**30 L crop-spraying hexacopter**

**Who it is for**
- A firm that rents sprayers to farms by the day. Pilots change daily, landings are rough, and bent parts are replaced in the firm's own yard.
- The product is a battery-powered drone with six rotors that sprays field crops from its own tank.

**Flight**
- Payload 30 kg, tank 30 L.
- Mass 38.3 kg with battery, tank empty.
- Each rotor lifts up to 152 N.
- Hover at full weight takes 8.6 kW and lasts 0.17 h on one battery.

**Spraying**
- At least 6 L/min in total.
- The liquid circuit works at up to 3.5 bar.

**Handling**
- Folded, with propellers off, it fits a van space of 1250 x 900 x 900 mm.
- Arms fold without tools.
- Tank and battery come out without tools.
- A level landing with a full tank at three times its weight leaves no damage.

**Must fit**
- The firm's battery packs: 51.8 V, 28 Ah, 300 A, 10 kg, 82 x 230 x 274 mm without plug and handle, with a guide groove 31.2 mm wide and 7.6 mm deep in each narrow side.

**Environment**
- Pesticide and fertiliser spray, dust, sun, and a hose-down every evening.

**Volume and cost**
- 600 a year.
- Works cost below 6,000 dollars without the battery.

**Maker**
- A builder of farm machines and drones with its own assembly hall, welding and machining. Regular suppliers cover castings, forgings, plastics, rubber, sheet metal, composites, printed parts, springs, gears, electronics and surface treatment.

## Design

**What 68 kg in the air asks for**

Full, the aircraft weighs 38.3 + 30 = 68.3 kg, or 670 N. Each rotor hovers at 112 N. At 152 N each, the six give 912 N, 1.36 times the weight. An arm must carry 152 N at its tip. A landing at three times the weight puts 68.3 x 9.81 x 3 / 4 = 503 N on each of four feet.

**Six discs that just miss each other**

Hover power falls as the discs grow. I set the rotors on a hexagon 1950 mm across, so neighbours stand 975 apart, and choose 880 mm propellers with 95 between discs. Propellers of 760 mm would need about 8.6 x 880 / 760 = 10 kW, well over the limit.

**A tank that lifts out upward**

A tank slung under a closed deck would have to be dragged out between the legs, and would raise the deck by about 190 mm. Instead, two rails with 268 mm between them form an open frame, and the tank drops through it. Its shoulder rests on rubber pads on the rails, and two gussets admit it only one way round.

The battery slides in behind, 139 mm aft of centre. Counting only liquid and battery, the balance point moves from 10 x 139 / 38.3 = 36 mm aft when empty to about 14 mm forward when full. The six rotors can trim that without turning the aircraft: the front and rear ones change by 376 N x 36 mm / (3 x 975 mm) = 5 N each and the others by half as much, with 40 N in hand even when full.

The rails are 20 x 46 mm extruded 6061, welded to three cross members. Welding moves things, so holes that must line up are drilled afterwards in one jig. The acetal battery guides are shimmed to a gauge.

**Folding inside 900 mm**

The four side arms fold level, and the front ones have roots 68 mm longer so that they lie outside the rear ones. Folding the centre arms level too, one to each side, would make the package about 1080 wide. They fold down instead.

The longest arm brings 152 N x 616 mm = 94 N m to its hinge. A simple cross pin 33 mm from the hinge pin could lock the arm, but 0.05 mm of play there becomes 0.9 mm at the rotor and grows with wear. I use a sleeve that works as a union nut on an M52 x 2 thread. It pulls two 46 mm faces together, and 94 N m / 46 mm gives about 2 kN between face and shoulder. Whether hand-tightening preloads the joint enough to keep the faces shut, and the cast thread from fatigue, has still to be worked out. It needs about four turns by hand, then slides back. With only an O-ring to brake it, a sleeve that worked loose could run off in flight and let the arm fold. So a sprung 4 mm button in the knuckle pops up 0.3 mm behind the tightened sleeve, and a thumb holds it down for the first half turn. Root and knuckle are turned 7075; the sleeve is die-cast and then threaded.

**Arm tubes: aluminium, for the price**

The tubes are 40 x 1.5 mm in 7075. At the socket's mouth the rear tube bears 152 N x 520 mm = 79 N m; over 1683 mm³ that is 47 MPa. A 30 mm tube of the same wall would be 2.5 times as flexible and cramp the hose and leads.

Carbon tubes would save about 0.8 kg (601 cm³ at 1.55 against 2.81 g/cm³). The cost limit decides against them, as it does for the 3 mm hub plates. The yard can also saw and drill a replacement.

**Direct drive at each arm's end**

I estimate 4.3 N m at 2950 rpm in hover, and up to 6.2 N m at 152 N. A bought frameless outrunner set of 100 rpm/V gives 60 / (2π x 100) = 0.095 N m per ampere, so 66 A makes 6.3 N m. It is rated for 4.8 N m and needs no gearbox. Two 6001 bearings carry its 12 mm shaft.

The controller lies under the motor in a die-cast holder, clamped to the tube by two cast straps. At 3,600 holders and 7,200 straps a year, dies suit these shapes better than milling; the shapes need draft and even walls. Moulded blades fold on 10 mm steel bushes held at both ends.

**Skids that bend before the legs do**

The legs are 25 x 1.5 mm 6061 tubes, splayed 18.5°. Unbraced, each nylon socket would take about 80 N m in the landing case. A brace 226 mm above ground ties left to right, which leaves 503 N x 68 mm = 34 N m of sideways bending in the leg, or 56 MPa.

The skid is the weaker tube. Its foot touches 134 mm beyond the leg: 503 N x 134 mm = 67 N m, or 180 MPa in a 20 x 1.5 tube, against a yield of about 240. A 1 mm wall would reach 250 and fail. The tees pass part of this bending on into the legs, which with all of it would bear about 170 MPa at the brace bolt's hole.

**Seven litres a minute**

Twelve 110-015 tips pass about 7 L/min at 3 bar. One 5 L/min pump cannot feed them, so two pumps each feed three forks through a two-channel meter. A fork is two bonded, moulded halves that stay dry; 6 x 4 mm hose runs inside.

The tank is rotomoulded HDPE, since 600 a year would hardly repay a blow mould. Its necks are turned and spin-welded on. A self-closing coupling under it is plugged in by hand.

**Leads and hoses through the hinge**

Hover draws 8600 / 51.8 = 166 A. Laminated straps take it from the battery socket to the rear power board, and 16 mm² links run on through a rail to the front one. Two power leads, a signal lead and an 8 mm hose pass each hinge in a 20 mm bore, with slack stored in waves inside the tube. Inside each hub, hose joints stand under a drained cover, apart from the boards.

**Assembly and repair**

The welded frame comes first, then leg sockets, lower plates with their boards, and the landing gear. Arms are built on the bench, laid into split clamps and closed in by the upper plates. Canopies, tank, battery and propellers follow. An arm tube is bonded to its knuckle and its lamp plug, so the yard changes the three together.

**Check against the brief**

- **Payload and 30 L:** to be tested. I estimate about 31 L to the filler's lip.
- **38.3 kg:** missed. My estimate is 40.4 kg before the harness; aluminium is the main reason. The lift reserve falls from 1.36 to 1.32. To meet this, and the power and flight time below, 2.1 kg and the weight of the harness and the dampers below must come off. Carbon tubes and hub plates would save 0.8 + 1.0 = 1.8 kg of it at a higher price: will you pay for them and accept the rest of the excess, or accept all of it?
- **152 N a rotor:** to be tested. The torque margin is only 6.3 against 6.2 N m.
- **8.6 kW:** missed at the estimated mass: 8.6 x (70.4 / 68.3)^1.5 = 9.0 kW.
- **0.17 h:** missed. 51.8 V x 28 Ah = 1450 Wh, which at 9.0 kW lasts 0.16 h with no reserve. Even 8.6 kW gives 0.17 h only with the pack drained flat, so any reserve needs a deeper cut in mass. A tankful sprays out in about 4.3 minutes.
- **6 L/min:** to be tested. The tips pass about 7 if the pumps hold 3 bar through the hoses.
- **3.5 bar:** to be tested, above all at the moulded hose tails.
- **Folded size:** met, about 1110 x 790 x 780 mm even with the propeller hubs on, once the centre arms hang at their stops, 99° down, with their forks swung in by hand.
- **Folding without tools:** met for the arms, provided that hand-tightening proves enough for the sleeves. Each propeller takes four screws.
- **Tank and battery without tools:** met, with hand-pulled plungers and the coupling. A full tank is a lift for two people.
- **Landing:** to be tested. The tubes hold by calculation; nylon sockets and tees need drop tests. On one skid alone, the tube starts to bend at about twice the weight.
- **Battery packs:** met for the groove: 30 mm guides leave 0.6 mm a side. The plug's place and a 6.6 mm latch hole in each groove are my assumptions, to be checked on a pack. Full lift draws 295 A, which passes 300 A once the pack sags below 50.9 V; the controllers need a current limit, and the lift left must be worked out.
- **Spray, dust, sun and hose-down:** to be tested. Hubs are sealed with foam and grommets, and drain through their floors.
- **600 a year and cost:** not costed; parts and labour must be priced against the 6,000 dollars before release. Aluminium for carbon, cast holders, a common upper plate and bought pumps, motor sets and couplings serve both.

Some weak spots remain. With one motor out, a full aircraft cannot stay up: its opposite must throttle back too, and four rotors give 608 N against 691 at the estimated mass. Stronger rotors would not cure it: the two beside the dead motor turn one way and the other two the opposite way, so the four cannot hold tilt and heading at once. So the flight controller must be set to give up heading, let the aircraft spin and keep it level. Full, it is still 83 N short and sinks ever faster: a quick dump for at least 8.5 kg of liquid, or over 173 N a rotor, has to be worked out. The descent then has to be tested, and people must be kept out of the field while it flies. The lock sleeve can't run off past its button, but should the O-ring's brake fail, it can slacken by 0.3 mm, which is 0.3 x 616 / 46 = 4 mm at the rotor. Dried spray could hold a button down, and then only the O-ring is left. Pilots must tighten all six by hand before each flight and see that each button stands up; an arm whose button stays down must not fly. Folded side arms swing freely, so the box holds a 25 mm webbing strap for each side, which ties both tubes to the rail between tank and battery. A centre arm that is dropped hits its stop hard, and its knuckle must then be inspected. A damper must let each centre arm down slowly; its force, and a place for it that clears the sleeve and the leads, have still to be worked out. Legs come out only after their brace tees are opened.

The model that follows has no arm dampers, webbing straps, liquid dump or cut in mass yet. It can't be released until the dampers are in, the descent on four rotors is solved and tested, the points left open above are settled and you have answered on carbon and the excess mass.

design.py (build123d, millimetres) builds the pieces and their assembly, and ends with product, the parts list, where each made piece names the folder of its shop programs. Its other words: bodies: what moves as one, the first standing still; joins: how the copies of a body hold; joints: a tree, each at 0 in the pose drawn; stops: copies that meet at the end of a range; couples: gears, screws, belts and cables; cables: drawn only; order: each copy with the way it comes from, and how far; show: about six seconds of the product at work; carries: the load of its use; yearly: how many are made in a year; spec: the ratings, loads, sizes and flows of such a product; drives: what moves each axis; tools: tool points with their payload; balances: it walks, flies, swims or balances. Part 1 of 5:

FILE: design.py
"""Six-rotor crop sprayer with a 30 L drop-in tank, a push-in battery and folding arms."""

from collections import namedtuple
from functools import cache
from math import atan, cos, degrees, radians, sin, tan

from build123d import *


X, Y, Z = Vector(1, 0, 0), Vector(0, 1, 0), Vector(0, 0, 1)
SIDES = (1, -1)
ON_BASE = (Align.CENTER, Align.CENTER, Align.MIN)
PITCH = {3: 0.5, 4: 0.7, 5: 0.8, 6: 1, 10: 1}  # ISO 261: coarse threads, and M10 x 1
CLEAR = {3: 3.4, 4: 4.5, 5: 5.5, 6: 6.6}  # ISO 273 medium clearance holes
RIVET_D, RIVET_HOLE_D = 4, 4.1  # ISO 15973 blind rivets
DRAFT = 1
CAST_DRAFT = 2

# A drilled hole. kind: "plain", "blind", "tap" (through), "blind tap" or "ream".
Drilled = namedtuple("Drilled", "at along d depth kind", defaults=["plain"])
# A flat face through a point: the heading in which it looks, and its slope (0 a roof, 90 a wall, 180 a floor).
Facet = namedtuple("Facet", "at heading slope")

# ---- Layout: +x is the front
WHEELBASE = 1950
ARM_Z = 574
ARM_D, ARM_WALL = 40, 1.5
SIDE_SWEEP = 10  # the side arms point this far off the y axis
CENTRE_REACH, FRONT_REACH, REAR_REACH = 478, 548, 616  # hinge to rotor
LONG_ROOT = REAR_REACH - FRONT_REACH  # the front side arms fold outside the rear ones

# ---- Hoses and leads, across their outside
HOSE_D, SUCTION_D, LINK_D, MOTOR_LEAD_D, PHASE_LEAD_D, MULTICORE_D, SIGNAL_D, PAIR_D, COAX_D = 8, 13, 7, 5, 3.5, 5, 3, 2, 2.4

# ---- Welded frame
RAIL_W, RAIL_H, RAIL_WEB, RAIL_FLANGE, RAIL_WAIST = 20, 46, 2, 4, 19  # the webs are thin only over the waist
RAIL_PLUG_T, RAIL_PLUG_GRIP, RAIL_PLUG_SLOT = 5, 0.25, (8.4, 17)
CONDUIT_W, CONDUIT_H, CONDUIT_WALL, CONDUIT_R = 15, 18, 1, 1.2  # lines each rail from plug to plug
RAIL_Y, RAIL_END = 144, 298
RAIL_LO, RAIL_HI = ARM_Z - RAIL_H / 2, ARM_Z + RAIL_H / 2
RAIL_IN, RAIL_OUT = RAIL_Y - RAIL_W / 2, RAIL_Y + RAIL_W / 2
END_MEMBER_X, MID_MEMBER_X = 226, -76
RAIL_SCREWS_X, MEMBER_SCREW_Y = (264, 290), 70
RAIL_PINS_X, SHEAR_PIN_D, SHEAR_PIN_L = (238, 277), 5, 8  # ISO 8752 spring pins carry the shear between plates, clamps and rails
WEB_SCREW_Z = 14  # above and below the cables in the rail
LEAD_WAY_D, DATA_WAY_D = 14, 6  # the battery's straps and data lead pass the rear member
SOCKET_SCREW_Y, KEY_HOLE_D = 31, 8
PAD_X, PAD_L, PAD_W, PAD_R, PAD_T = 76, 240, 14, 3, 5  # rubber under the tank
BUFFER_X, BUFFER_Y, BUFFER_L, BUFFER_W, BUFFER_H = 100, 70, 30, 12, 5  # hollow rubber in the frame's opening centres the tank, squeezed by 1
GUSSET_L, GUSSET_TIP = 38, 2  # only the tank's front corners pass the gussets, so it goes in one way round
LATCH_D, LATCH_PIN_D, LATCH_STROKE, TANK_LATCH_X = 10, 5, 10, 160  # M10 x 1 indexing plungers lock tank and battery in

# ---- Hubs
PLATE_T = 3
PLATE_LO, PLATE_HI = RAIL_LO - PLATE_T, RAIL_HI + PLATE_T
LOWER_PLATE, UPPER_PLATE = (219, 3.2), (219, 4.2)  # inner edge, and distance from the outside of the canopy
PLATE_EAR = [(219, 112), (200, RAIL_IN)]  # the upper plate reaches back under the canopy's wings
SKIRT_SEAL_T, BACK_SEAL_T, BACK_SEAL_W, BACK_SEAL_HALF, BACK_GAP = 1, 2, 5, 150, 1.4  # foam between plates and canopy, squeezed by a third
WINDOW = [(268, 118), (322, 118), (352, 88)]
CLAMP_X, CLAMP_PITCH, CLAMP_Y, CLAMP_SPLIT, CLAMP_BOSS_D, CLAMP_RIB = -60, 44, 24, 0.6, 10.4, 5.2
POST_W, POST_H = 12, 22
POWER_X, POWER_L, POWER_W, POWER_HOLES, SPACER_H, BOARD_T = 290, 68, 116, (58, 106), 5, 1.6
BOARD_CORNER, BOARD_HOLE_D = 3, 3.2
PLUG_PITCH, PLUG_PIN_X, PLUG_HOLE_D, STUD_PITCH, STUD_HOLE_D = 7.2, -14.5, 2.7, 2.54, 1.5  # XT60PW and solder-in M6 terminal
STUD_AT, STUD_W, STUD_H, STUD_L, NOSE_PLUG_Y, SIDE_PLUG_X, PLUG_REACH, PLUG_H = (266, 15), 13, 15, 14, -28, 301, 17, 8.4
BUSBAR_W, BUSBAR_T = 12, 3  # the battery socket's laminated straps
LUG_W, LUG_T, LUG_L, LUG_BARREL, LUG_TURN = 12, 2.5, 24, (10, 8), 13  # for 16 mm2: where its barrel starts, and across it; it is turned toward the left rail
BOOT_D, BOOT_H, BOOT_WALL = 22, 32, 1.5
BUS_AT, AUX_AT = [(312.5, y) for y in (1, 11, 21)], [(279, 37), (279, -37), (281, 0)]  # the arms' signal sockets, and the auxiliary ones
TRUNK_IN, TRUNK_OUT = (319.5, 9), (319.5, -9)  # throttle lines and CAN, from the flight board and on to the rear
FLIGHT_X, FLIGHT_L, FLIGHT_W, FLIGHT_HOLES, TOP_PORT_Y = 386, 54, 90, (44, 80), 40  # the supply's and the receiver's plugs go in from above
DAMPER_D, DAMPER_H, GYRO_PLATE_T, FLIGHT_SPACER_H = 9, 12, 3, 3
PORTS_Y, COAX_WAY, LEAD_HOLE_D = (29, 15, 1, -9, -19, -29), (405, 80), 8  # the flight board's sockets, and where the link's lead passes the plates
RADAR_X, RADAR_SCREW_Y, RADAR_D, RADAR_H, RADAR_FEET = (398, 345), 36, 92, 34, 3  # front, rear
RISER_X, HOSE_RISER, LEAD_RISER_Y, RISER_D, RADAR_LEAD_Y = 248, (246, 92), 46, 16, 26  # hoses and leads come up through the lower plate here
METER_SCREW_Y, METER_H, METER_INLET, METER_OUTLET = 27, 34, (238, 12), (41, 521)  # all its ports lie outside the hub: x, y and y, z
RISER_GROMMET, HOSE_GROMMET, COAX_GROMMET = (RISER_D, 0, 18.2, 1.4), (12, HOSE_D, 14.2, 1.4), (LEAD_HOLE_D, COAX_D, 9, 1.4)  # hole, bore, flange, its thickness
RISERS = {1: {"pump": (0, 3.5), "meter": (-3, -3.5), "terrain": (3, -3.5), "compass": (-5, 0.5)},  # each lead has a hole of its own in the left or the right grommet
          -1: {"pump": (0, -3.5), "level": (3, 3.5), "camera": (-3, 3.5)}}
DRAIN_AT = (-20, 30)  # from the radar's middle: each floor drains through two holes, which the radar shields from below
MANIFOLD_X, MANIFOLD_PORT, MANIFOLD_INLET_Z, MANIFOLD_FOOT, MANIFOLD_FOOT_T = 352, 14, 586, 9.5, 5
WET_COVER_D, WET_COVER_H, WET_COVER_T, WEEP_X, WEEP_D = 41, 45, 2, 14, 5  # what leaks from a manifold runs out through the plate
MODULE_AT, MODULE_SIZE = (376, 74), (34, 40, 13)
LINK_ANTENNA_D, LINK_ANTENNA_H = 34, 38

# ---- Canopies
CANOPY_WALL, CANOPY_BLEND, SKIRT_Z, CANOPY_TOP = 2.5, 3, 548, 667
CANOPY_HALF, NOSE_HALF, SHROUD_HALF, SHROUD_TOP, WING_X = 157.5, 50, 34, 604, 281
FRONT_BACK, REAR_BACK, BACK_HALF, BACK_SWEEP, WING_L = 255.5, 239, 102, 35, 35
NOSE_SCREW_Y, NOSE_SCREW_Z, WING_SCREW_X = 89, 565, 248
WING_WASHER_T = 0.7  # fills the skirt's draft behind the lower wing screws

# ---- Fold hinge: x = 0 in the parting face, the pin on the +y side
NOSE_R, NOSE_L, WAY_D, WAY_FLARE, WAY_CHAMFER = 23, 10, 20, (0.9, 3), (1.5, 0.9)
PIN_D, PIN_L, PIN_Y = 5, 24, 16.5
EAR_L, EAR_Y, EAR_CHAMFER, TONGUE_T, SLOT_W, SLOT_DEPTH, POCKET_Y, POCKET_R = 5, 11, 2, 9.8, 10, 7.6, 6.8, 3
ROOT_MOUTH, ROOT_L, ROOT_BORE, LONG_ROOT_BORE, NOTCH_R, COLLAR_T = 21, 92, 32, 28, 22.7, 4  # the canopy's wall stands ROOT_MOUTH behind the hinge
ROOT_SEAL_T, ROOT_SEAL_GRIP, ROOT_SEAL_PITCH = 4, 1.2, 9  # the leads pass it this far from the hose
LOCK_D, LOCK_PITCH, LOCK_L, LOCK_TRAVEL = 52, 2, 10, 31  # M52 x 2 on the root
COLLAR_D, COLLAR_END, SLEEVE_PLAY = 49.6, 18, 0.2  # the knuckle's collar, which the sleeve draws toward the root
O_RING_X, O_RING_T, O_GROOVE_D, O_GROOVE_W = 28, 2, 42.8, 2.7  # O-ring 42 x 2, squeezed by 15 %
SOCKET_D, SOCKET_END, TUBE_SEAT, KNUCKLE_BORE, SEAM_X, SEAM_W, SEAM_DEPTH = 46, 96, 45, 34, 74, 1, 0.5
SLEEVE_D, SLEEVE_START, SLEEVE_L, SLEEVE_RIBS = 56.5, -19, 50, 12
CATCH_D, CATCH_L, CATCH_PIN_D, CATCH_STROKE, CATCH_GAP, CATCH_SINK = 6, 10, 4, 2.5, 0.3, 0.3  # a sprung button in the knuckle stands behind the tightened sleeve
FOLD = round(2 * degrees(atan(SLOT_DEPTH / (NOSE_R - PIN_Y))) - 0.15, 1)
MAST_W, MAST_WALL, MAST_R, ANTENNA_X, ANTENNA_D, ANTENNA_H = 44, 1.9, 8, -62, 22, 52

# ---- Power unit: origin where the rotor's axis meets the arm's, x outward
TUBE_END, LEAD_X, LEAD_D, LINER_WALL, HOSE_HOLE_D = 50, -14, 20, 1.3, 12
HOLDER_X, HOLDER_HALF, HOLDER_Z, HOLDER_WALL, HOLDER_R, HOLDER_NOSE = (-86, 47), 31, (14, 44), 2.4, 6, (37.5, 13)
HUMP = [(17, 14), (12, 21)]  # the floor steps over the tube
HOLDER_DRAIN = (-58, 23)  # the floor drains on each side of the tube, under the phase plug
BOSS_Y, BOSS_D, STRAP_X, MOTOR_SCREW_X, COVER_SCREW_X = 26, 9, 34, 18, -68
STRAP_W, STRAP_T, STRAP_EAR, STRAP_SPLIT, STRAP_FOOT = 12, 3.5, 6.5, 1, -34.5
ESC_X, ESC_HALF, ESC_Z, CAPS_END, CAPS_TOP = (-80, 14), 19, (24, 37), -62, 52
PHASE_PLUG_X, PHASE_PLUG_HALF, PHASE_PLUG_H, PHASE_PLUG_NOSE = (-58, -42), 8, 6.2, 4  # reached under the controller's cover
HOOD_END, HOOD_HALF, HOOD_TOP, COVER_T = -57, 22.5, 56, 2
MOTOR_D, FLANGE_TOP, BELL_Z, BELL_T, RING_Z, RING_T = 98, 50, (84, 94), 5, 52, 2
BELL_BOSS_D, BELL_BOSS_H = 20, 7  # lengthens the shaft's seat to one diameter and centres the propeller
STATOR_D, STATOR_BORE, STATOR_Z, COIL_RISE, SLOTS, MAGNETS, AIR_GAP = 88, 36, (58, 78), 4.5, 36, 42, 0.5
BOND_GAP, BEARING_PRESS = 0.05, 0.02  # on the diameter
SHAFT_D, SHAFT_HEAD_D, BEARING_D, BEARING_W, BEARING_Z, TOWER_TOP = 12, 18, 28, 8, (50, 74), 85.5  # 6001 bearings
CIRCLIP_T, CIRCLIP_GROOVE_D = 1.2, 29.4  # DIN 472, 28 x 1.2
PHASE_X, PHASE_HOLE_D, VENTS, VENT_D, SPIGOT_L = 33, 16, 18, 3.5, 4.5
MOTOR_GROMMET = (PHASE_HOLE_D, 12, 18.8, 1.4)
GUARD_R, GUARD_T, GUARD_FACETS, GUARD_TOP, GUARD_FLOOR, GUARD_SCREW = 49.8, 3.2, 7, 76, 2.5, (10, 40)
LENS_D, LENS_TOP, LENS_WALL, LENS_RIBS, LENS_TAB, CARRIER_T, CARRIER_BOSS_D, LAMP_BOARD_D = 46.5, 13, 2.5, 10, 35, 2, 11, 37
LAMP_LEAD_Y, LAMP_BOARD_BORE = 12, CARRIER_BOSS_D + 0.4

# ---- Propeller, 34.7 x 13 inch
PROP_D, BLADE_PIVOT, ROOT_R, ROOT_T, ROOT_NECK = 880, 43, 17, 6.5, 22
HUB_T, POST_HALF, TOP_PLATE_T, BLADE_WASHER_T, LOCK_WASHER_T = 6, 24.5, 3, 0.5, 1.8
BUSH_D, BUSH_FLANGE_D, BUSH_FLANGE_T, BUSH_PLAY = 10, 13, 1.5, 0.03
HUB_H = HUB_T + ROOT_T + 2 * BLADE_WASHER_T
HUB_SCREWS = [(19 * i, 6.5 * j) for i in SIDES for j in SIDES]
BLADE_FOLD = round(2 * degrees(atan((BLADE_PIVOT - POST_HALF) / ROOT_R)) - 0.15, 1)
BLADE_CONE = 0.8  # the blades rise toward their tips
# distance from the pivot, leading edge, trailing edge, pitch angle, thickness, camber
BLADE = [(18, 15, -15, 0, 6, 0), (45, 18, -22, 9, 6, 0.6), (85, 24, -38, 17, 5.4, 2), (130, 26, -39, 16, 5, 2.4), (200, 24, -34, 12.5, 4.3, 2.2),
         (280, 20, -27, 9.5, 3.5, 1.7), (350, 14, -20, 7.5, 2.8, 1.1), (PROP_D / 2 - BLADE_PIVOT, 6, -13, 6.5, 2.2, 0.5)]

# ---- Nozzle forks
FORK_PLATE_X, FORK_PLATE_W, FORK_PLATE_T, FORK_COLLAR_L = (-50, 44), 34, 4, 8
TAIL_D, TAIL_TOP, TAIL_BORE, BARB_D, BARB_Z = 6.2, -24.5, 3.6, 7.4, -28  # for 8 x 6 hose
FLEX_D, FLEX_LAP, FLEX_GAP, FLEX_RANGE, FLEX_BALL_D = 26.4, 11, 20, 15, 20  # a clamped ball swivel, set by hand
SADDLE_X, SADDLE_T, SADDLE_TOP = 22, 3, -13.5  # two saddles on the arm tube keep the fork from rocking
FORK_D, FORK_WALL, FORK_NODE_Z, FORK_ELBOW_Z, FORK_END_Z, NODE_D, BRANCH_D, DROP_D, NUB_Z = 20, 2.2, -216, -260, -286, 24.4, 22, 17, -189
CENTRE_FORK, SIDE_FORK = (-95, 95), (-190, 90)
NOZZLE_L, NOZZLE_CAP_L, NOZZLE_BORE, NOZZLE_SPIGOT = 38, 20, 4, 10
FAN_OFFSET = 5  # the fans lie across the flight path, and this far off their fork's plane, so that they pass each other
LINE_D, LINE_BEND, LINE_GRIP, PUSH_IN_D = 6, 19, 8, 5.9  # 6 x 4 hose in the fork, with its ends in push-in ports

# ---- Landing gear
LEG_X, LEG_D, LEG_SPLAY, GEAR_WALL = 190, 25, 18.5, 1.5
SKID_Y, SKID_Z, SKID_D, SKID_END = 318, 22, 20, 317
BRACE_Z, BRACE_D, CAMERA_Z, CAMERA_DIP = 226, 18, 172, 20
TEE_WALL, TEE_PLAY, TEE_RUN, TEE_BRANCH, TEE_FLOOR, TEE_SCREW, TEE_RUN_SCREW, TEE_PAD_D, TEE_SPLIT = 2.4, 0.1, 44, 42, 2, 30, -15.5, 9, 0.6
TEE_GRIPS, TEE_SLEEVE_D, TEE_SQUEEZE, TEE_WASHER_T = (31, 26), 6, 0.2, 0.8  # a brace tee's bolts come tight on steel sleeves
TIE_AT = (130, 250)  # up the leg from the camera
COMPASS_AT, COMPASS_H = 330, 24  # up the front left leg, 240 from the nearest power lead
LEG_FLANGE_L, LEG_FLANGE_T, LEG_SCREW_X, CHEEK_W, CHEEK_T, LEG_SOCKET_L, LEG_PIN_AT, LEG_PIN_D = 56, 4, 22.5, 23, 4, 58, 46, 5
CHEEK_RIB_H = 2
LEG_PLAY, LEG_SEAT_L = 0.1, LEG_SOCKET_L + 1  # the leg's top is turned to slip into its socket by hand
LEG_PLUG_H, LEG_PLUG_DOWN = 8, 4  # keeps spray out of the leg
FOOT_L, FOOT_NECK_D, FOOT_DEPTH = 56, 26, 45

# ---- Tank
TANK_WALL, TANK_BLEND, STUB_BLEND = 3.5, 8, 5.5
SHOULDER_X, SHOULDER_HALF, SHOULDER_Z, ROOF_HALF, ROOF_Z, CROWN_Z = (-90, 253), 170, (RAIL_HI + PAD_T, 681), 104, 734, 742
BELLY_X, BELLY_HALF, BELLY_Z, BELLY_CORNERS = (-62, 212), 130, 291, (16, 38)  # 4 clear of the frame all round
VAULT_X, VAULT_HALF, VAULT_Z = 114, 60, 304  # the floor steps up over the pumps, which also stiffens it
LEDGE_X, LEDGE_Y, LEDGE_Z = 150, 121, 583  # for the latch pins
GULLY_HALF, GULLY_DEPTH, STEP_L, STEP_HALF, STEP_DEPTH = 36, 22, 48, 72, 13
BAND_HALF, BAND_END, BAND_H, PANEL_HALF, PANEL_DEPTH = 22, 58, 2.5, 70, 6  # the rib between the fillers, and the sunk end faces
FLUTE_X, FLUTE_DEPTH, DENT_DEPTH, DENT_X, DENT_Z, DENT_H = 72, 3, 5, (12, 136), (390, 522), 46
CAP_AT, CAP_TILT, CAP_H, CAP_WALL, CAP_RIBS, CAP_RING_D = (81, 147, 751), 32, 22, 2.5, 12, 50
NECK_D, NECK_PITCH, NECK_L, NECK_THREAD, STUB_L, FILLER_D, GASKET_T, GASKET_SEAT_D = 106, 3, 24, 15, 44, 80, 2, 102.3
STUB_D, FILLER_HOLE_D = 110, 87  # a neck is centred in its hole and welded on a land 6 wide
VENT_STEM_D, VENT_HOLE_D, VENT_HOLE_X = 2.4, 2, 3.8
SUMP_X, SUMP_D, SUMP_PITCH, SUMP_L, SUMP_THREAD, SUMP_BORE, SUMP_HOLE_D = 20, 46, 2, 16, 10, 30, 36
RUNNER_X, RUNNER_Y, RUNNER_Z = (-40, 162), (78, 100), 265  # set down, the tank stands on two runners, with its outlet 6 off the ground
DIMPLE_Z, DIMPLE_D, DIMPLE_FLOOR_D, DIMPLE_DEPTH = 332, 26, 12, 4

# ---- Battery and pumps
BATTERY_X, BATTERY_T, BATTERY_W, BATTERY_Z = -139, 82, 230, (359, 633)
GUIDE_W, GUIDE_L, GUIDE_GROOVE, GUIDE_PLAY, GUIDE_TAPER, PLUG_W, PLUG_Z = 30, 76, 7.6, 0.6, (5, 12), 76, 590
SHIM_D, SHIM_T = 16, 1  # each guide is shimmed by 0 to 2 to a gauge, which takes up the welded frame's +-2
SOCKET_FLOAT = 1.5  # the socket's contacts follow the plug this far, and the battery rests on its guides alone
BATTERY_LATCH_Z, GROOVE_MOUTH = 534, (6, 20)
PROBE_D, PROBE_L, OUTLET_FLOOR = 15, 14, 4  # the pumps' hoses are plugged into the tank's base cap by hand
COUPLER_D, COUPLER_FOOT, COUPLER_TAIL, COUPLER_SPREAD, LEVEL_Z, LEVEL_D = 22, 238, 22, 45, 261, 10
PUMP_X, PUMP_Y, PUMP_L, PUMP_H, PUMP_HEAD_L, PUMP_MOTOR_D, PUMP_SCREW, PUMP_OUT = 116, 30, 123, 52, 42, 44, (14, 17), 21
SHELF_X, SHELF_HALF, SHELF_T, SHELF_LIP, SHELF_BEND, SHELF_RIVET_Y = 114, 72, 3, 18, 3, (64, 44)
SHELF_Z = BRACE_Z + BRACE_D / 2
ALTIMETER_X, ALTIMETER_SCREW, SUCTION_Z = 158, (168, 20), 247


# ---- Places worked out from the sizes

def heading(angle):
    return Vector(cos(radians(angle)), sin(radians(angle)), 0)


Arm = namedtuple("Arm", "name unit hinge seat prop kind spin front")


def arm(k, name, kind, course, roll):
    """unit: the power unit's place; hinge: the fold's, rolled toward the side it folds to; seat: the upright place of its clamps."""
    unit = Pos(heading(60 * k) * (WHEELBASE / 2) + Z * ARM_Z) * Rot(0, 0, course)
    reach = {"Centre": CENTRE_REACH, "Front": FRONT_REACH, "Rear": REAR_REACH}[kind]
    seat = unit * Pos(-reach - LONG_ROOT * (kind == "Front"), 0, 0)
    prop = unit * Rot(0, 0, 60 * k - course + 90) * Pos(0, 0, BELL_Z[1])
    return Arm(name, unit, unit * Pos(-reach, 0, 0) * Rot(roll, 0, 0), seat, prop, kind, -1 if k % 2 else 1, k in (0, 1, 5))


ARMS = [arm(0, "front", "Centre", 0, -90), arm(1, "front left", "Front", 90 - SIDE_SWEEP, 0), arm(2, "rear left", "Rear", 90 + SIDE_SWEEP, 180),
        arm(3, "rear", "Centre", 180, -90), arm(4, "rear right", "Rear", 270 - SIDE_SWEEP, 0), arm(5, "front right", "Front", 270 + SIDE_SWEEP, 180)]
ENDS = [Rot(0, 0, 0), Rot(0, 0, 180)]  # front and rear hub


def point(place, x=0, y=0, z=0):
    return (place * Pos(x, y, z)).position


def way(place, direction):
    return point(place, *direction) - point(place)


def facing(at, direction, x_dir=None):
    """The place at a point whose z axis looks along direction."""
    return Plane(Vector(at), x_dir=x_dir, z_dir=Vector(direction)).location


def flat(v):
    return (v.X, v.Y)


def mirrored(points):
    """A whole outline from its half on +y."""
    return [*points, *((x, -y) for x, y in reversed(points) if y)]


def corners(size, x=0):
    return [(x + i * size[0] / 2, j * size[1] / 2) for i in SIDES for j in SIDES]


NOSE_X = WHEELBASE / 2 - CENTRE_REACH - ROOT_MOUTH
MOUTH = point(ARMS[1].seat, -ROOT_MOUTH)
NOSE_SCREW = Vector(NOSE_X + NOSE_HALF - NOSE_SCREW_Y, NOSE_SCREW_Y, 0)
CLAMP_OPEN = [(CLAMP_X + s * CLAMP_PITCH / 2, s * CLAMP_Y) for s in SIDES]  # each half has two open holes and two tapped ones
CLAMP_TAPPED = [(x, -y) for x, y in CLAMP_OPEN]
FRONT_SEATS = [a.seat for a in ARMS if a.front]
LEG_WAY = Vector(0, -sin(radians(LEG_SPLAY)), cos(radians(LEG_SPLAY)))  # up a left leg
LEG_START = SKID_D / 2 + TEE_FLOOR
LEG_TOP = (RAIL_LO - SKID_Z) / LEG_WAY.Z
BRACE_AT, CAMERA_AT = (BRACE_Z - SKID_Z) / LEG_WAY.Z, (CAMERA_Z - SKID_Z) / LEG_WAY.Z
BRACE_HALF = SKID_Y + LEG_WAY.Y * BRACE_AT
TEE_SEAT = 18  # a brace ends this far from the leg's axis
CAP_AXIS = Vector(0, sin(radians(CAP_TILT)), cos(radians(CAP_TILT)))
NECKS = [facing(Vector(CAP_AT[0], s * CAP_AT[1], CAP_AT[2]), (0, s * CAP_AXIS.Y, CAP_AXIS.Z), X) * Pos(0, 0, -CAP_WALL - GASKET_T) for s in SIDES]
TUBE_START = {"Centre": TUBE_SEAT - CENTRE_REACH, "Front": TUBE_SEAT - FRONT_REACH, "Rear": TUBE_SEAT - REAR_REACH}
FORK_TOP = STRAP_FOOT - FORK_PLATE_T
FLEX_TOP = FORK_TOP - FORK_COLLAR_L
STEM_TOP = FLEX_TOP - FLEX_LAP - FLEX_GAP
SWIVEL_Z = STEM_TOP + FLEX_BALL_D / 2 + 1
GUIDE_Y = RAIL_IN - SHIM_T
GUIDE_T = GUIDE_Y - BATTERY_W / 2 + GUIDE_GROOVE - GUIDE_PLAY
SHELF_FRONT = LEG_X + BRACE_D / 2


def skirt_depth(z):
    """How far the outside of a canopy's skirt has leaned in at height z."""
    return (z - SKIRT_Z) * tan(radians(DRAFT))


POST_AT = NOSE_SCREW - heading(45) * (skirt_depth(RAIL_LO + POST_H) + CANOPY_WALL + POST_W / 2 + 0.02)


# ---- Features that many pieces share

def outline(points, plane=Plane.XY, radius=0):
    anticlockwise = sum(a[0] * b[1] - a[1] * b[0] for a, b in zip(points, [*points[1:], points[0]])) > 0
    with BuildSketch(plane) as sketch:
        Polygon(*(points if anticlockwise else points[::-1]), align=None)
        if radius:
            fillet(sketch.vertices(), radius)
    return sketch.sketch


def pad(x, y, z, radius=0):
    """A level rectangle between two x and two y at height z."""
    return outline([(x[0], y[0]), (x[1], y[0]), (x[1], y[1]), (x[0], y[1])], Plane.XY.offset(z), radius)


def turn(profile, axis=Axis.Z, mode=Mode.ADD):
    """Revolves (radius, place along the axis) points."""
    revolve(outline(profile, Plane.XZ) if axis == Axis.Z else outline([(along, r) for r, along in profile]), axis, mode=mode)


def peg(at, direction, d, length, draft=0, mode=Mode.ADD):
    """A round boss, pin or bore that narrows by its draft."""
    with Locations(facing(at, direction)):
        if draft:
            Cone(d / 2, d / 2 - length * tan(radians(draft)), length, align=ON_BASE, mode=mode)
        else:
            Cylinder(d / 2, length, align=ON_BASE, mode=mode)


def block(x, y, z, mode=Mode.ADD):
    with Locations((min(x), min(y), min(z))):
        Box(abs(x[1] - x[0]), abs(y[1] - y[0]), abs(z[1] - z[0]), align=Align.MIN, mode=mode)


def drill(holes):
    for hole in holes:
        peg(hole.at, hole.along, hole.d, hole.depth, mode=Mode.SUBTRACT)
        if hole.kind.startswith("blind"):
            pitch = PITCH[hole.d] if hole.kind == "blind tap" else 0
            core, depth = hole.d - pitch, hole.depth + 2 * pitch
            peg(hole.at, hole.along, core, depth, mode=Mode.SUBTRACT)
            with Locations(facing(Vector(hole.at) + Vector(hole.along) * depth, hole.along)):
                Cone(core / 2, 0, 0.3 * core, align=ON_BASE, mode=Mode.SUBTRACT)


def faceted(facets, inset=0, blend=0, both_sides=True):
    """The convex body behind its facets, each set in by inset, with blended edges."""
    with BuildPart() as body:
        Box(1600, 1600, 2000)
        for facet in facets:
            normal = heading(facet.heading) * sin(radians(facet.slope)) + Z * cos(radians(facet.slope))
            for s in SIDES if both_sides and abs(normal.Y) > 1e-6 else (1,):
                at, n = Vector(facet.at[0], s * facet.at[1], facet.at[2]), Vector(normal.X, s * normal.Y, normal.Z)
                split(bisect_by=Plane(at - n * (inset + blend), z_dir=n), keep=Keep.BOTTOM)
        if blend:
            offset(amount=blend, kind=Kind.ARC)
    return body.part


def both(part):
    return [part, part.mirror(Plane.XZ)]


# ---- Canopies

def canopy_body(front, inset):
    """The outside of a canopy, or with inset the room in it."""
    skirt, back = 90 - DRAFT, FRONT_BACK if front else REAR_BACK
    rim = Facet((0, 0, SKIRT_Z - 20), 0, 180)
    main = [rim, Facet((back - WING_L, 0, SKIRT_Z), 180, skirt), Facet((0, CANOPY_HALF, SKIRT_Z), 90, skirt), Facet((NOSE_X, 0, SKIRT_Z), 0, skirt),
            Facet((NOSE_X, NOSE_HALF, SKIRT_Z), 45, skirt), Facet((0, 0, CANOPY_TOP), 0, 0),
            Facet((0, CANOPY_HALF, SHROUD_TOP + 1), 90, 46), Facet((330, 150, 608), 74, 38),  # flank and shoulder
            Facet((*flat(NOSE_SCREW), 599), 45, 60), Facet((430, 64, 634), 52, 30),  # cheek and brow
            Facet((NOSE_X, 0, 606), 0, 68), Facet((464, 0, 632), 0, 20 if front else 18)]  # nose and bonnet
    across = heading(-SIDE_SWEEP) * SHROUD_HALF
    rear_corner = MOUTH - across
    trail = 90 + degrees(atan((rear_corner.Y - CANOPY_HALF) / (rear_corner.X - WING_X)))
    shroud = [rim, Facet((0, 100, 0), 270, 90), Facet((*flat(MOUTH), SKIRT_Z), 90 - SIDE_SWEEP, skirt), Facet((*flat(MOUTH + across), SKIRT_Z), -SIDE_SWEEP, skirt),
              Facet((*flat(rear_corner), SKIRT_Z), trail, skirt), Facet((*flat(MOUTH), SHROUD_TOP), 90 - SIDE_SWEEP, 8), Facet((*flat(rear_corner), SHROUD_TOP - 1), trail, 20)]
    bay = [Facet((back, 0, PLATE_HI), 0, 90 + DRAFT), Facet((back, BACK_HALF, PLATE_HI), BACK_SWEEP, 90 + DRAFT)]
    scoop = [Facet((437, 0, 638), 180, 168), Facet((437, 26, 638), 80, 130)]
    with BuildPart() as body:
        add(faceted(main, inset, 0 if inset else CANOPY_BLEND))
        add(both(faceted(shroud, inset, both_sides=False)))
        add(faceted(bay, -inset), mode=Mode.SUBTRACT)
        if front:
            add(faceted(scoop, -inset), mode=Mode.SUBTRACT)
        split(bisect_by=Plane.XY.offset(SKIRT_Z - bool(inset)), keep=Keep.TOP)
    return body.part


def canopy_room(front):
    """All that the core forms: the room, the gap over the frame and the three arm notches."""
    notch, gap = NOTCH_R, CANOPY_HALF - CANOPY_WALL / cos(radians(DRAFT)) - skirt_depth(SKIRT_Z - 1)
    with BuildPart() as room:
        add(canopy_body(front, CANOPY_WALL))
        extrude(pad((0, WING_X), (-gap, gap), SKIRT_Z - 1), PLATE_HI + BACK_GAP - SKIRT_Z + 1, taper=DRAFT)
        for seat in FRONT_SEATS:
            with BuildSketch(Plane(point(seat, -ROOT_MOUTH - 8), x_dir=way(seat, Y), z_dir=way(seat, X))):
                Circle(notch)
                Polygon((-notch - 0.6, SKIRT_Z - ARM_Z - 1), (notch + 0.6, SKIRT_Z - ARM_Z - 1), (notch - 0.02, 0.6), (-notch + 0.02, 0.6), align=None)
            extrude(amount=10)
    return room.part


NOSE_HOLES = [Drilled((NOSE_SCREW.X, s * NOSE_SCREW.Y, NOSE_SCREW_Z), -heading(45 * s), CLEAR[4], 6) for s in SIDES]
WING_HOLES = [Drilled((WING_SCREW_X, s * CANOPY_HALF, ARM_Z + t * WEB_SCREW_Z), -Y * s, CLEAR[4], 6) for s in SIDES for t in SIDES]
CANOPY_HOLES = NOSE_HOLES + WING_HOLES


def canopy(front, holes=CANOPY_HOLES):
    with BuildPart() as shell:
        add(canopy_body(front, 0))
        add(canopy_room(front), mode=Mode.SUBTRACT)
        drill(holes)
    return shell.part


def make_front_canopy():
    return canopy(True)


def make_rear_canopy():
    return canopy(False)


COLLAR_R, COLLAR_BORE = NOTCH_R - 0.2, ARM_D - 0.8  # squeezed by an eighth between root and notch
COLLAR_OUTLINE = [(s * NOTCH_R, SKIRT_Z - ARM_Z) for s in SIDES] + [(s * NOTCH_R, NOTCH_R) for s in SIDES[::-1]]


def make_arm_collar():
    """Rubber that fills a canopy's notch round the arm"""
    with BuildPart() as collar:
        with BuildSketch() as blank:
            add(outline(COLLAR_OUTLINE))
            fillet(blank.vertices().group_by(Axis.Y)[-1], COLLAR_R)
            Circle(COLLAR_BORE / 2, mode=Mode.SUBTRACT)
        extrude(amount=COLLAR_T)
    return collar.part


# ---- Tank

def dent(x, z, toward, floor):
    """A recess with sloping sides in the tank's left wall; it runs out at the corner so that the mould draws"""
    return [Facet((x, floor, z), 270, 90), Facet((x, floor, z), 270 - 45 * toward, 90), *(Facet((x, floor, z + s * DENT_H / 2), 270, 90 - 45 * s) for s in SIDES)]


@cache
def tank_body(inset=0):
    """The tank as it leaves the mould, or with inset the room in it."""
    (rear, front), (low, eave), middle = SHOULDER_X, SHOULDER_Z, CAP_AT[0]
    crown = degrees(atan((CROWN_Z - ROOF_Z) / (front - middle)))
    shoulder = [Facet((0, 0, low), 0, 180), Facet((0, SHOULDER_HALF, low), 90, 90), Facet((front, 0, low), 0, 90), Facet((rear, 0, low), 180, 90),
                Facet((front, BACK_HALF, low), BACK_SWEEP, 90), Facet((rear, BACK_HALF, low), 180 - BACK_SWEEP, 90),
                Facet((middle, 0, CROWN_Z), 0, crown), Facet((middle, 0, CROWN_Z), 180, crown),
                Facet((0, SHOULDER_HALF, eave), 90, degrees(atan((ROOF_Z - eave) / (SHOULDER_HALF - ROOF_HALF))))]
    panel = BELLY_HALF - FLUTE_DEPTH
    belly = [Facet((0, 0, BELLY_Z), 0, 180), Facet((0, 0, low + 30), 0, 0), Facet((0, BELLY_HALF, low), 90, 90), Facet((BELLY_X[1], 0, low), 0, 90), Facet((BELLY_X[0], 0, low), 180, 90),
             Facet((BELLY_X[1] - BELLY_CORNERS[1], BELLY_HALF, low), 45, 90), Facet((BELLY_X[0] + BELLY_CORNERS[0], panel, low), 135, 90)]
    flute = [Facet((0, panel, 0), 270, 90), Facet((FLUTE_X - 20, panel, 0), 290, 90)]  # only its front flank draws
    dents = [dent(x, z, toward, wall - DENT_DEPTH) for x, toward, wall in zip(DENT_X, (-1, 1), (panel, BELLY_HALF)) for z in DENT_Z]
    gully_x = BELLY_X[1] - GULLY_DEPTH
    gully = [Facet((gully_x, 0, BELLY_Z), 180, 90), Facet((gully_x, GULLY_HALF, BELLY_Z), 125, 90), Facet((gully_x, 0, low - 70), 180, 50)]
    vault = [Facet((0, 0, VAULT_Z), 0, 0), Facet((VAULT_X, 0, VAULT_Z), 180, 45), Facet((0, VAULT_HALF, VAULT_Z), 90, 45)]
    runner = [Facet((0, 0, RUNNER_Z), 0, 180), Facet((0, 0, BELLY_Z + 20), 0, 0), Facet((0, RUNNER_Y[0], 0), 270, 90), Facet((0, RUNNER_Y[1], 0), 90, 90),
              Facet((RUNNER_X[0], 0, RUNNER_Z), 180, 105), Facet((RUNNER_X[1], 0, RUNNER_Z), 0, 105)]
    ledge = [Facet((LEDGE_X, LEDGE_Y, LEDGE_Z), *look) for look in ((270, 90), (225, 90), (0, 180))]
    steps = [[Facet((0, 0, ROOF_Z - STEP_DEPTH), 0, 180), Facet((end - s * (STEP_L - 12), 0, ROOF_Z - STEP_DEPTH), 90 + 90 * s, 135), Facet((0, STEP_HALF - 8, ROOF_Z - STEP_DEPTH), 90, 135)]
             for end, s in ((front, 1), (rear, -1))]
    panels = [[Facet((end - s * PANEL_DEPTH, 0, 0), 90 + 90 * s, 90), Facet((end - s * PANEL_DEPTH, PANEL_HALF, 0), 90 + 55 * s, 90)] for end, s in ((front, 1), (rear, -1))]
    band = [Facet((0, 0, CROWN_Z + BAND_H), 0, 0), Facet((0, 0, CROWN_Z - 14), 0, 180), Facet((0, BAND_END, CROWN_Z + BAND_H), 90, 30),
            *(Facet((middle + s * BAND_HALF, 0, CROWN_Z + BAND_H), 90 - 90 * s, 30) for s in SIDES)]
    with BuildPart() as stub:
        peg(Z * (-NECK_L - inset), -Z, STUB_D - 2 * inset, STUB_L - inset)
        fillet(stub.edges().sort_by(Axis.Z)[-1], STUB_BLEND - inset)
    with BuildPart() as body:
        add(faceted(belly, inset, TANK_BLEND - inset))
        add(faceted(vault, -inset), mode=Mode.SUBTRACT)
        add(both(faceted(runner, inset, TANK_BLEND - inset, both_sides=False)))
        fillet(body.edges(Select.NEW), 1 + inset)
        add(faceted(gully, -inset, inset + 5), mode=Mode.SUBTRACT)
        with Locations(facing((gully_x + 1 - inset, 0, DIMPLE_Z), -X)):
            Cone((DIMPLE_D + inset) / 2, (DIMPLE_FLOOR_D + inset) / 2, DIMPLE_DEPTH + 1, align=ON_BASE, mode=Mode.SUBTRACT)
        add(both(faceted(ledge, -inset, inset + 1, both_sides=False)), mode=Mode.SUBTRACT)
        for hollow in (flute, *dents):
            add(both(faceted(hollow, -inset, both_sides=False)), mode=Mode.SUBTRACT)
        add(faceted(shoulder, inset, TANK_BLEND - inset))
        fillet(body.edges(Select.NEW), 1 + inset)
        for hollow in steps + panels:
            add(faceted(hollow, -inset), mode=Mode.SUBTRACT)
        for neck in NECKS:
            add(neck * stub.part)
            fillet(body.edges(Select.NEW), 0.5 + inset)
        add(faceted(band, inset))
    return body.part


TANK_HOLES = [Drilled((SUMP_X, 0, BELLY_Z - 1), Z, SUMP_HOLE_D, TANK_WALL + 2),
              *(Drilled(point(neck, z=1 - NECK_L), -way(neck, Z), FILLER_HOLE_D, TANK_WALL + 2) for neck in NECKS)]


def make_tank():
    with BuildPart() as tank:
        add(tank_body())
        add(tank_body(TANK_WALL), mode=Mode.SUBTRACT)
        drill(TANK_HOLES)
    return tank.part


def threaded_end(d, pitch, length):
    """(radius, z) from a threaded end at z = 0 down into its relief."""
    root = d / 2 - 0.7 * pitch
    return [(root, 0), (d / 2, -0.7 * pitch), (d / 2, -length), (root, -length), (root, -length - 1.5 * pitch)]


NECK_PILOT_R, NECK_FOOT = FILLER_HOLE_D / 2 - 0.05, -NECK_L - TANK_WALL
NECK_OUTSIDE = [*threaded_end(NECK_D, NECK_PITCH, NECK_THREAD), (NECK_D / 2, -NECK_THREAD - 1.5 * NECK_PITCH), (NECK_D / 2, -NECK_L),
                (NECK_PILOT_R, -NECK_L), (NECK_PILOT_R, NECK_FOOT)]
DRAIN_FLANGE_D, DRAIN_TOP = SUMP_D + 6, -SUMP_L - TANK_WALL
DRAIN_OUTSIDE = [*threaded_end(SUMP_D, SUMP_PITCH, SUMP_THREAD), (DRAIN_FLANGE_D / 2, -SUMP_THREAD - 1.5 * SUMP_PITCH), (DRAIN_FLANGE_D / 2, -SUMP_L),
                 (SUMP_HOLE_D / 2 - 0.05, -SUMP_L), (SUMP_HOLE_D / 2 - 0.05, DRAIN_TOP)]


def make_filler_neck():
    """Spin-welded to the tank"""
    with BuildPart() as neck:
        turn([(FILLER_D / 2, 0), *NECK_OUTSIDE, (FILLER_D / 2, NECK_FOOT)])
    return neck.part


def make_drain_neck():
    """Spin-welded into the tank's floor"""
    with BuildPart() as neck:
        turn([(SUMP_BORE / 2, 0), *DRAIN_OUTSIDE, (SUMP_BORE / 2, DRAIN_TOP)])
    return neck.part


CAP_RIM, CAP_RELIEF = CAP_WALL + GASKET_T - CAP_H, -1.5 * NECK_PITCH
CAP_BORE = [(GASKET_SEAT_D / 2, GASKET_T), (GASKET_SEAT_D / 2, 0), (NECK_D / 2 + 0.1, 0), (NECK_D / 2 + 0.1, CAP_RELIEF), (NECK_D / 2, CAP_RELIEF), (NECK_D / 2, CAP_RIM)]


def filler_cap(bore=CAP_BORE):
    r, top = NECK_D / 2, GASKET_T + CAP_WALL
    with BuildPart() as cap:
        turn([(r + 3, CAP_RIM), (r + 2.6, top - 2), (r + 0.7, top), (0, top), (0, GASKET_T), *bore])
        turn([(CAP_RING_D / 2 + x, top + z) for x, z in ((-1.5, 0), (1.5, 0), (0.7, 0.7), (-0.7, 0.7))])
        for k in range(CAP_RIBS):  # grip lobes
            extrude(pad((r + 1, r + 4.4), (-8, 8), CAP_RIM, 1.5).rotate(Axis.Z, 360 / CAP_RIBS * k), CAP_H - 3, taper=DRAFT)
        for x, d in ((0, VENT_STEM_D), (VENT_HOLE_X, VENT_HOLE_D), (-VENT_HOLE_X, VENT_HOLE_D)):  # for the vent valve
            peg((x, 0, GASKET_T), Z, d, CAP_WALL, mode=Mode.SUBTRACT)
    return cap.part


def make_filler_cap():
    return filler_cap()


GASKET_D, GASKET_BORE, GASKET_FREE = GASKET_SEAT_D + 0.2, 90, GASKET_T + 1  # closed-cell EPDM sponge: 170 N, or 3 N m on the cap, squeeze it by a third


def make_cap_gasket():
    with BuildPart() as gasket:
        with BuildSketch():
            Circle(GASKET_D / 2)
            Circle(GASKET_BORE / 2, mode=Mode.SUBTRACT)
        extrude(amount=GASKET_FREE)
    return gasket.part


# ---- Propeller

def camber_point(row, t, lift=0, hand=1):
    """On a blade's section: t runs from the leading edge (0) to the trailing edge (1), lift across the camber line."""
    x, lead, trail, pitch, _, camber = row
    u, v, a = lead + (trail - lead) * t, camber * (4 * t * (1 - t) - 0.6) + lift, radians(pitch)
    return Vector(x, hand * (u * cos(a) - v * sin(a)), u * sin(a) + v * cos(a) + (x - BLADE[0][0]) * tan(radians(BLADE_CONE)))


def aerofoil(row, hand):
    thickness = [(0.03, 0.45), (0.1, 0.76), (0.3, 1), (0.55, 0.88), (0.8, 0.55), (0.96, 0.3)]
    half = [(t, max(row[4] * f, 1.1) / 2) for t, f in thickness]
    across, knots = camber_point(row, 0, 1, hand) - camber_point(row, 0, 0, hand), [0, 0.09, 0.19, 0.38, 0.58, 0.78, 0.92, 1]
    nose, tail = across * 12 * half[0][1], across * -9 * half[-1][1]
    back, face = ([camber_point(row, t, s * h, hand) for t, h in ((0, 0), *half, (1, 0))] for s in SIDES)
    edges = [Edge.make_spline(back, [nose, tail], parameters=knots, scale=False), Edge.make_spline(face[::-1], [tail, nose], parameters=[1 - k for k in knots[::-1]], scale=False)]
    return edges


def blade_rows(steps=3):
    """The rows of BLADE with more between them, on smooth curves."""
    curves = [Edge.make_spline([(row[0], row[i]) for row in BLADE], parameters=[row[0] for row in BLADE]).geom_adaptor() for i in range(1, 6)]
    places = [a[0] + (b[0] - a[0]) * k / steps for a, b in zip(BLADE, BLADE[1:]) for k in range(steps)]
    return [(x, *(curve.Value(x).Y() for curve in curves)) for x in places] + BLADE[-1:]


@cache
def blade(hand):
    """The eye's net section bears 15 MPa at top speed, 57 at the edge of the hole."""
    sections = [aerofoil(row, hand) for row in blade_rows()]
    skins = [Face.make_surface_from_curves(a, b) for side in zip(*sections) for a, b in zip(side, side[1:])]
    with BuildPart() as part:
        with BuildSketch() as root:
            Circle(ROOT_R)
            Rectangle(ROOT_NECK, 2 * ROOT_R, align=(Align.MIN, Align.CENTER))
        extrude(root.sketch, ROOT_T / 2, taper=DRAFT)
        extrude(root.sketch, -ROOT_T / 2, taper=DRAFT)
        add(Solid(Shell([*skins, Face(Wire(sections[0])), Face(Wire(sections[-1]))])).fix())
        peg((0, 0, -ROOT_T), Z, BUSH_D + 0.2, 2 * ROOT_T, mode=Mode.SUBTRACT)
    return part.part


def make_anticlockwise_blade():
    return blade(1)


def make_clockwise_blade():
    return blade(-1)


# ---- Fold lock

SLEEVE_THREAD, SLEEVE_R = 6 - NOSE_L, LOCK_D / 2 - 0.54 * LOCK_PITCH  # where its thread ends, and its bore from there on
SLEEVE_END = SLEEVE_START + SLEEVE_L
SOCKET_SCREW_X = SLEEVE_END + LOCK_TRAVEL + 2.75  # the heads of the tube's screws stop the sleeve
LOCK_TURNS = LOCK_TRAVEL / LOCK_PITCH  # it leaves the thread after four turns and is then slid back
SLEEVE_SHOULDER = [(r, COLLAR_END + COLLAR_D / 2 - r) for r in (SLEEVE_R, (SOCKET_D + SLEEVE_PLAY) / 2)]
SLEEVE_BORE = [(LOCK_D / 2, SLEEVE_START), (LOCK_D / 2, SLEEVE_THREAD), (SLEEVE_R, SLEEVE_THREAD), *SLEEVE_SHOULDER, (SLEEVE_SHOULDER[1][0], SLEEVE_END)]


def lock_sleeve(bore=SLEEVE_BORE):
    """A union nut: screwed onto the root, its shoulder draws the knuckle's collar in and shuts the parting faces. 95 N m in the arm are
    2 kN between face and shoulder, and 14 MPa in its wall. The O-ring under its end brakes it with about 2 N m for as long as the thread holds."""
    r = SLEEVE_D / 2
    with BuildPart() as sleeve:
        turn([(r, SLEEVE_START), (r - 0.7, SLEEVE_END - 3), (r - 1.75, SLEEVE_END), *bore[::-1]], Axis.X)
        rib = outline([(r - 1.5, -2.2), (r + 1, -1.7), (r + 1, 1.7), (r - 1.5, 2.2)], Plane.YZ.offset(SLEEVE_START))
        for k in range(SLEEVE_RIBS):
            extrude(rib.rotate(Axis.X, 360 / SLEEVE_RIBS * k), SLEEVE_L - 13, taper=0.8)
    return sleeve.part


def make_lock_sleeve():
    return lock_sleeve()


def make_lock_ring():
    with BuildPart() as seal:
        with Locations(facing(X * O_RING_X, X)):
            Torus((O_GROOVE_D + O_RING_T) / 2, O_RING_T / 2)
    return seal.part


CATCH_X = SLEEVE_END + CATCH_GAP + CATCH_PIN_D / 2
CATCH_SEAT = facing((CATCH_X, -SOCKET_D / 2, 0), -Y)  # on the side away from the hinge pin


def make_sleeve_catch():
    """Sunk in the knuckle's wall, so that the sleeve passes over it; z = 0 at the knuckle's outside."""
    with BuildPart() as body:
        peg(Z * -CATCH_SINK, -Z, CATCH_D, CATCH_L)
        peg(Z * -CATCH_SINK, -Z, CATCH_PIN_D + 0.05, CATCH_L - 1.5, mode=Mode.SUBTRACT)
    return body.part


def make_catch_button():
    """Sprung outward; pressed in by thumb, it lets the sleeve run back over it."""
    r, tip = CATCH_PIN_D / 2, CATCH_STROKE - CATCH_SINK
    with BuildPart() as button:
        turn([(0, tip), (r - 0.4, tip), (r, tip - 0.4), (r, tip - 8), (0, tip - 8)])
    return button.part


# ---- Landing gear

def tee_heads(branch, heights):
    """Where the heads of a tee's two rivets or bolts bear."""
    return [at + Y * height for at, height in zip((X * TEE_RUN_SCREW, branch * TEE_SCREW), heights)]


TEE_PAD_T = TEE_WALL + 0.6
BRACE_WAY = Vector(-sin(radians(LEG_SPLAY)), 0, cos(radians(LEG_SPLAY)))
SKID_TEE_RIVETS, BRACE_TEE_BOLTS = tee_heads(Z, [d / 2 + TEE_PAD_T for d in (SKID_D, LEG_D)]), tee_heads(BRACE_WAY, [grip / 2 for grip in TEE_GRIPS])

def make_skid_tee():
    """A sleeve along x with a socket for the leg; both rivets come from +y."""
    with BuildPart() as tee:
        peg((-TEE_RUN / 2, 0, 0), X, SKID_D + 2 * TEE_WALL, TEE_RUN)
        turn([(0, 0), (SKID_D / 2 - 2, 0), (SKID_D / 2 - 1, LEG_START - 6), (LEG_D / 2 + TEE_WALL, LEG_START - 1), (LEG_D / 2 + TEE_WALL, TEE_BRANCH), (0, TEE_BRANCH)])
        for head in SKID_TEE_RIVETS:
            peg(head - Y * head.Y, Y, TEE_PAD_D + 1, head.Y, CAST_DRAFT)
        peg((-TEE_RUN, 0, 0), X, SKID_D + TEE_PLAY, 2 * TEE_RUN, mode=Mode.SUBTRACT)
        peg(Z * LEG_START, Z, LEG_D + TEE_PLAY, TEE_BRANCH, mode=Mode.SUBTRACT)
        for head in SKID_TEE_RIVETS:
            peg(head, -Y, RIVET_HOLE_D + 0.1, head.Y, mode=Mode.SUBTRACT)
    return tee.part


def tee_half(side):
    """Half of the split tee that clamps a brace to a leg, which runs along x."""
    with BuildPart() as half:
        peg((-TEE_RUN / 2, 0, 0), X, LEG_D + 2 * TEE_WALL, TEE_RUN)
        peg((0, 0, 0), BRACE_WAY, BRACE_D + 2 * TEE_WALL, TEE_BRANCH)
        split(bisect_by=Plane(Y * side * TEE_SPLIT / 2, z_dir=Y * side), keep=Keep.TOP)
        for head in BRACE_TEE_BOLTS:
            foot = head + Y * (side * TEE_SPLIT - head.Y)
            peg(foot, Y * side, TEE_PAD_D + 2, head.Y - TEE_SPLIT, CAST_DRAFT)
            peg(foot, Y * side, TEE_SLEEVE_D + 0.3, head.Y, mode=Mode.SUBTRACT)
        peg((-TEE_RUN, 0, 0), X, LEG_D, 2 * TEE_RUN, mode=Mode.SUBTRACT)
        peg((0, 0, 0), BRACE_WAY, BRACE_D, TEE_BRANCH, mode=Mode.SUBTRACT)
    return half.part


def make_head_tee_half():
    return tee_half(1)


def make_nut_tee_half():
    return tee_half(-1)


LEG_TOP_Y = SKID_Y - (RAIL_LO - SKID_Z) * tan(radians(LEG_SPLAY))
CHEEK_Y = RAIL_OUT - LEG_TOP_Y
LEG_PIN = LEG_WAY * -LEG_PIN_AT
LEG_PIN_HALF = LEG_D / 2 + 4
LEG_SOCKET_HOLES = [*(Drilled((s * LEG_SCREW_X, RAIL_Y - LEG_TOP_Y, 0), -Z, CLEAR[4], LEG_FLANGE_T) for s in SIDES),
                    *(Drilled((0, CHEEK_Y + CHEEK_T, RAIL_H / 2 + s * WEB_SCREW_Z), -Y, CLEAR[4], CHEEK_T) for s in SIDES),
                    Drilled(LEG_WAY * -LEG_SOCKET_L, LEG_WAY, LEG_D, LEG_SOCKET_L + 5, "ream"), Drilled(LEG_PIN + X * LEG_PIN_HALF, -X, LEG_PIN_D + 0.1, 2 * LEG_PIN_HALF)]


def leg_socket(holes=LEG_SOCKET_HOLES):
    """Origin where the leg's axis meets the underside of the rail. The cored bore is reamed for the leg's turned end, which stands on the rail"""
    inner, t, lean = RAIL_IN - LEG_TOP_Y, LEG_FLANGE_T, LEG_FLANGE_T * tan(radians(LEG_SPLAY + DRAFT))
    with BuildPart() as socket:
        peg(LEG_WAY * 8, -LEG_WAY, LEG_D + 7.6, LEG_SOCKET_L + 8, DRAFT / 2 + 0.1)
        split(bisect_by=Plane.XY, keep=Keep.BOTTOM)
        extrude(outline([(inner + lean, -t), (CHEEK_Y, -t), (CHEEK_Y, 0), (inner, 0)], Plane.YZ), LEG_FLANGE_L / 2, both=True)
        extrude(outline([(CHEEK_W / 2 - 1, -t), (CHEEK_W / 2, RAIL_H), (-CHEEK_W / 2, RAIL_H), (1 - CHEEK_W / 2, -t)], Plane.XZ.offset(-CHEEK_Y)), CHEEK_T, dir=Y)
        for s in SIDES:
            edge = [(s * (CHEEK_W / 2 - inset), z) for inset, z in ((1, -t), (0, RAIL_H), (4, RAIL_H), (3, -t))]
            extrude(outline(edge, Plane.XZ.offset(-CHEEK_Y - CHEEK_T)), CHEEK_RIB_H, dir=Y)
        peg(LEG_WAY * -LEG_SOCKET_L, LEG_WAY, LEG_D - 0.3, LEG_SOCKET_L + 5, DRAFT / 2 + 0.01, Mode.SUBTRACT)
        drill(holes)
    return socket.part


def make_leg_socket():
    return leg_socket()


def pipe(d, wall, start, end, direction, holes):
    with BuildPart() as part:
        peg(direction * start, direction, d, end - start)
        peg(direction * start, direction, d - 2 * wall, end - start, mode=Mode.SUBTRACT)
        drill(holes)
    return part.part


def wall_hole(on_axis, side, d, tube_d, kind="plain", wall=GEAR_WALL):
    """A hole through one wall of a tube."""
    return Drilled(Vector(on_axis) + side * (tube_d / 2), -side, d, wall + 1 + d * d / tube_d / 3, kind)


LEG_HOLES = [wall_hole(Z * TEE_SCREW, Y, RIVET_HOLE_D, LEG_D), Drilled((LEG_D / 2, 0, BRACE_AT - TEE_RUN_SCREW), -X, TEE_SLEEVE_D + 0.2, LEG_D),
             Drilled((LEG_D / 2, 0, LEG_TOP - LEG_PIN_AT - 0.3), -X, LEG_PIN_D + 0.8, LEG_D)]  # the leg hangs on the pin with 0.1 of play; the pin's ball passes below
LEG_SEAT = [((LEG_D - LEG_PLAY) / 2, z) for z in (LEG_TOP + LEG_D / 2 * tan(radians(LEG_SPLAY)), LEG_TOP - LEG_SEAT_L)]  # from the mitre's tip down
SKID_HOLES = [wall_hole(X * (s * LEG_X + TEE_RUN_SCREW), Y, RIVET_HOLE_D, SKID_D) for s in SIDES]
BRACE_END = BRACE_HALF - TEE_SEAT
BRACE_HOLES = [Drilled((BRACE_D / 2, s * (BRACE_HALF - TEE_SCREW), 0), -X, TEE_SLEEVE_D + 0.2, BRACE_D) for s in SIDES]
FRONT_BRACE_HOLES = BRACE_HOLES + [wall_hole(Y * s * y, side, RIVET_HOLE_D, BRACE_D) for y, side in zip(SHELF_RIVET_Y, (Z, X)) for s in SIDES]


def make_leg():
    with BuildPart() as leg:
        add(pipe(LEG_D, GEAR_WALL, LEG_START, LEG_TOP + LEG_D, Z, LEG_HOLES))
        split(bisect_by=Plane(Z * LEG_TOP, z_dir=(0, -LEG_WAY.Y, LEG_WAY.Z)), keep=Keep.BOTTOM)  # mitred to the rail
        turn([*LEG_SEAT, *((LEG_D, z) for _, z in LEG_SEAT[::-1])], mode=Mode.SUBTRACT)
    return leg.part
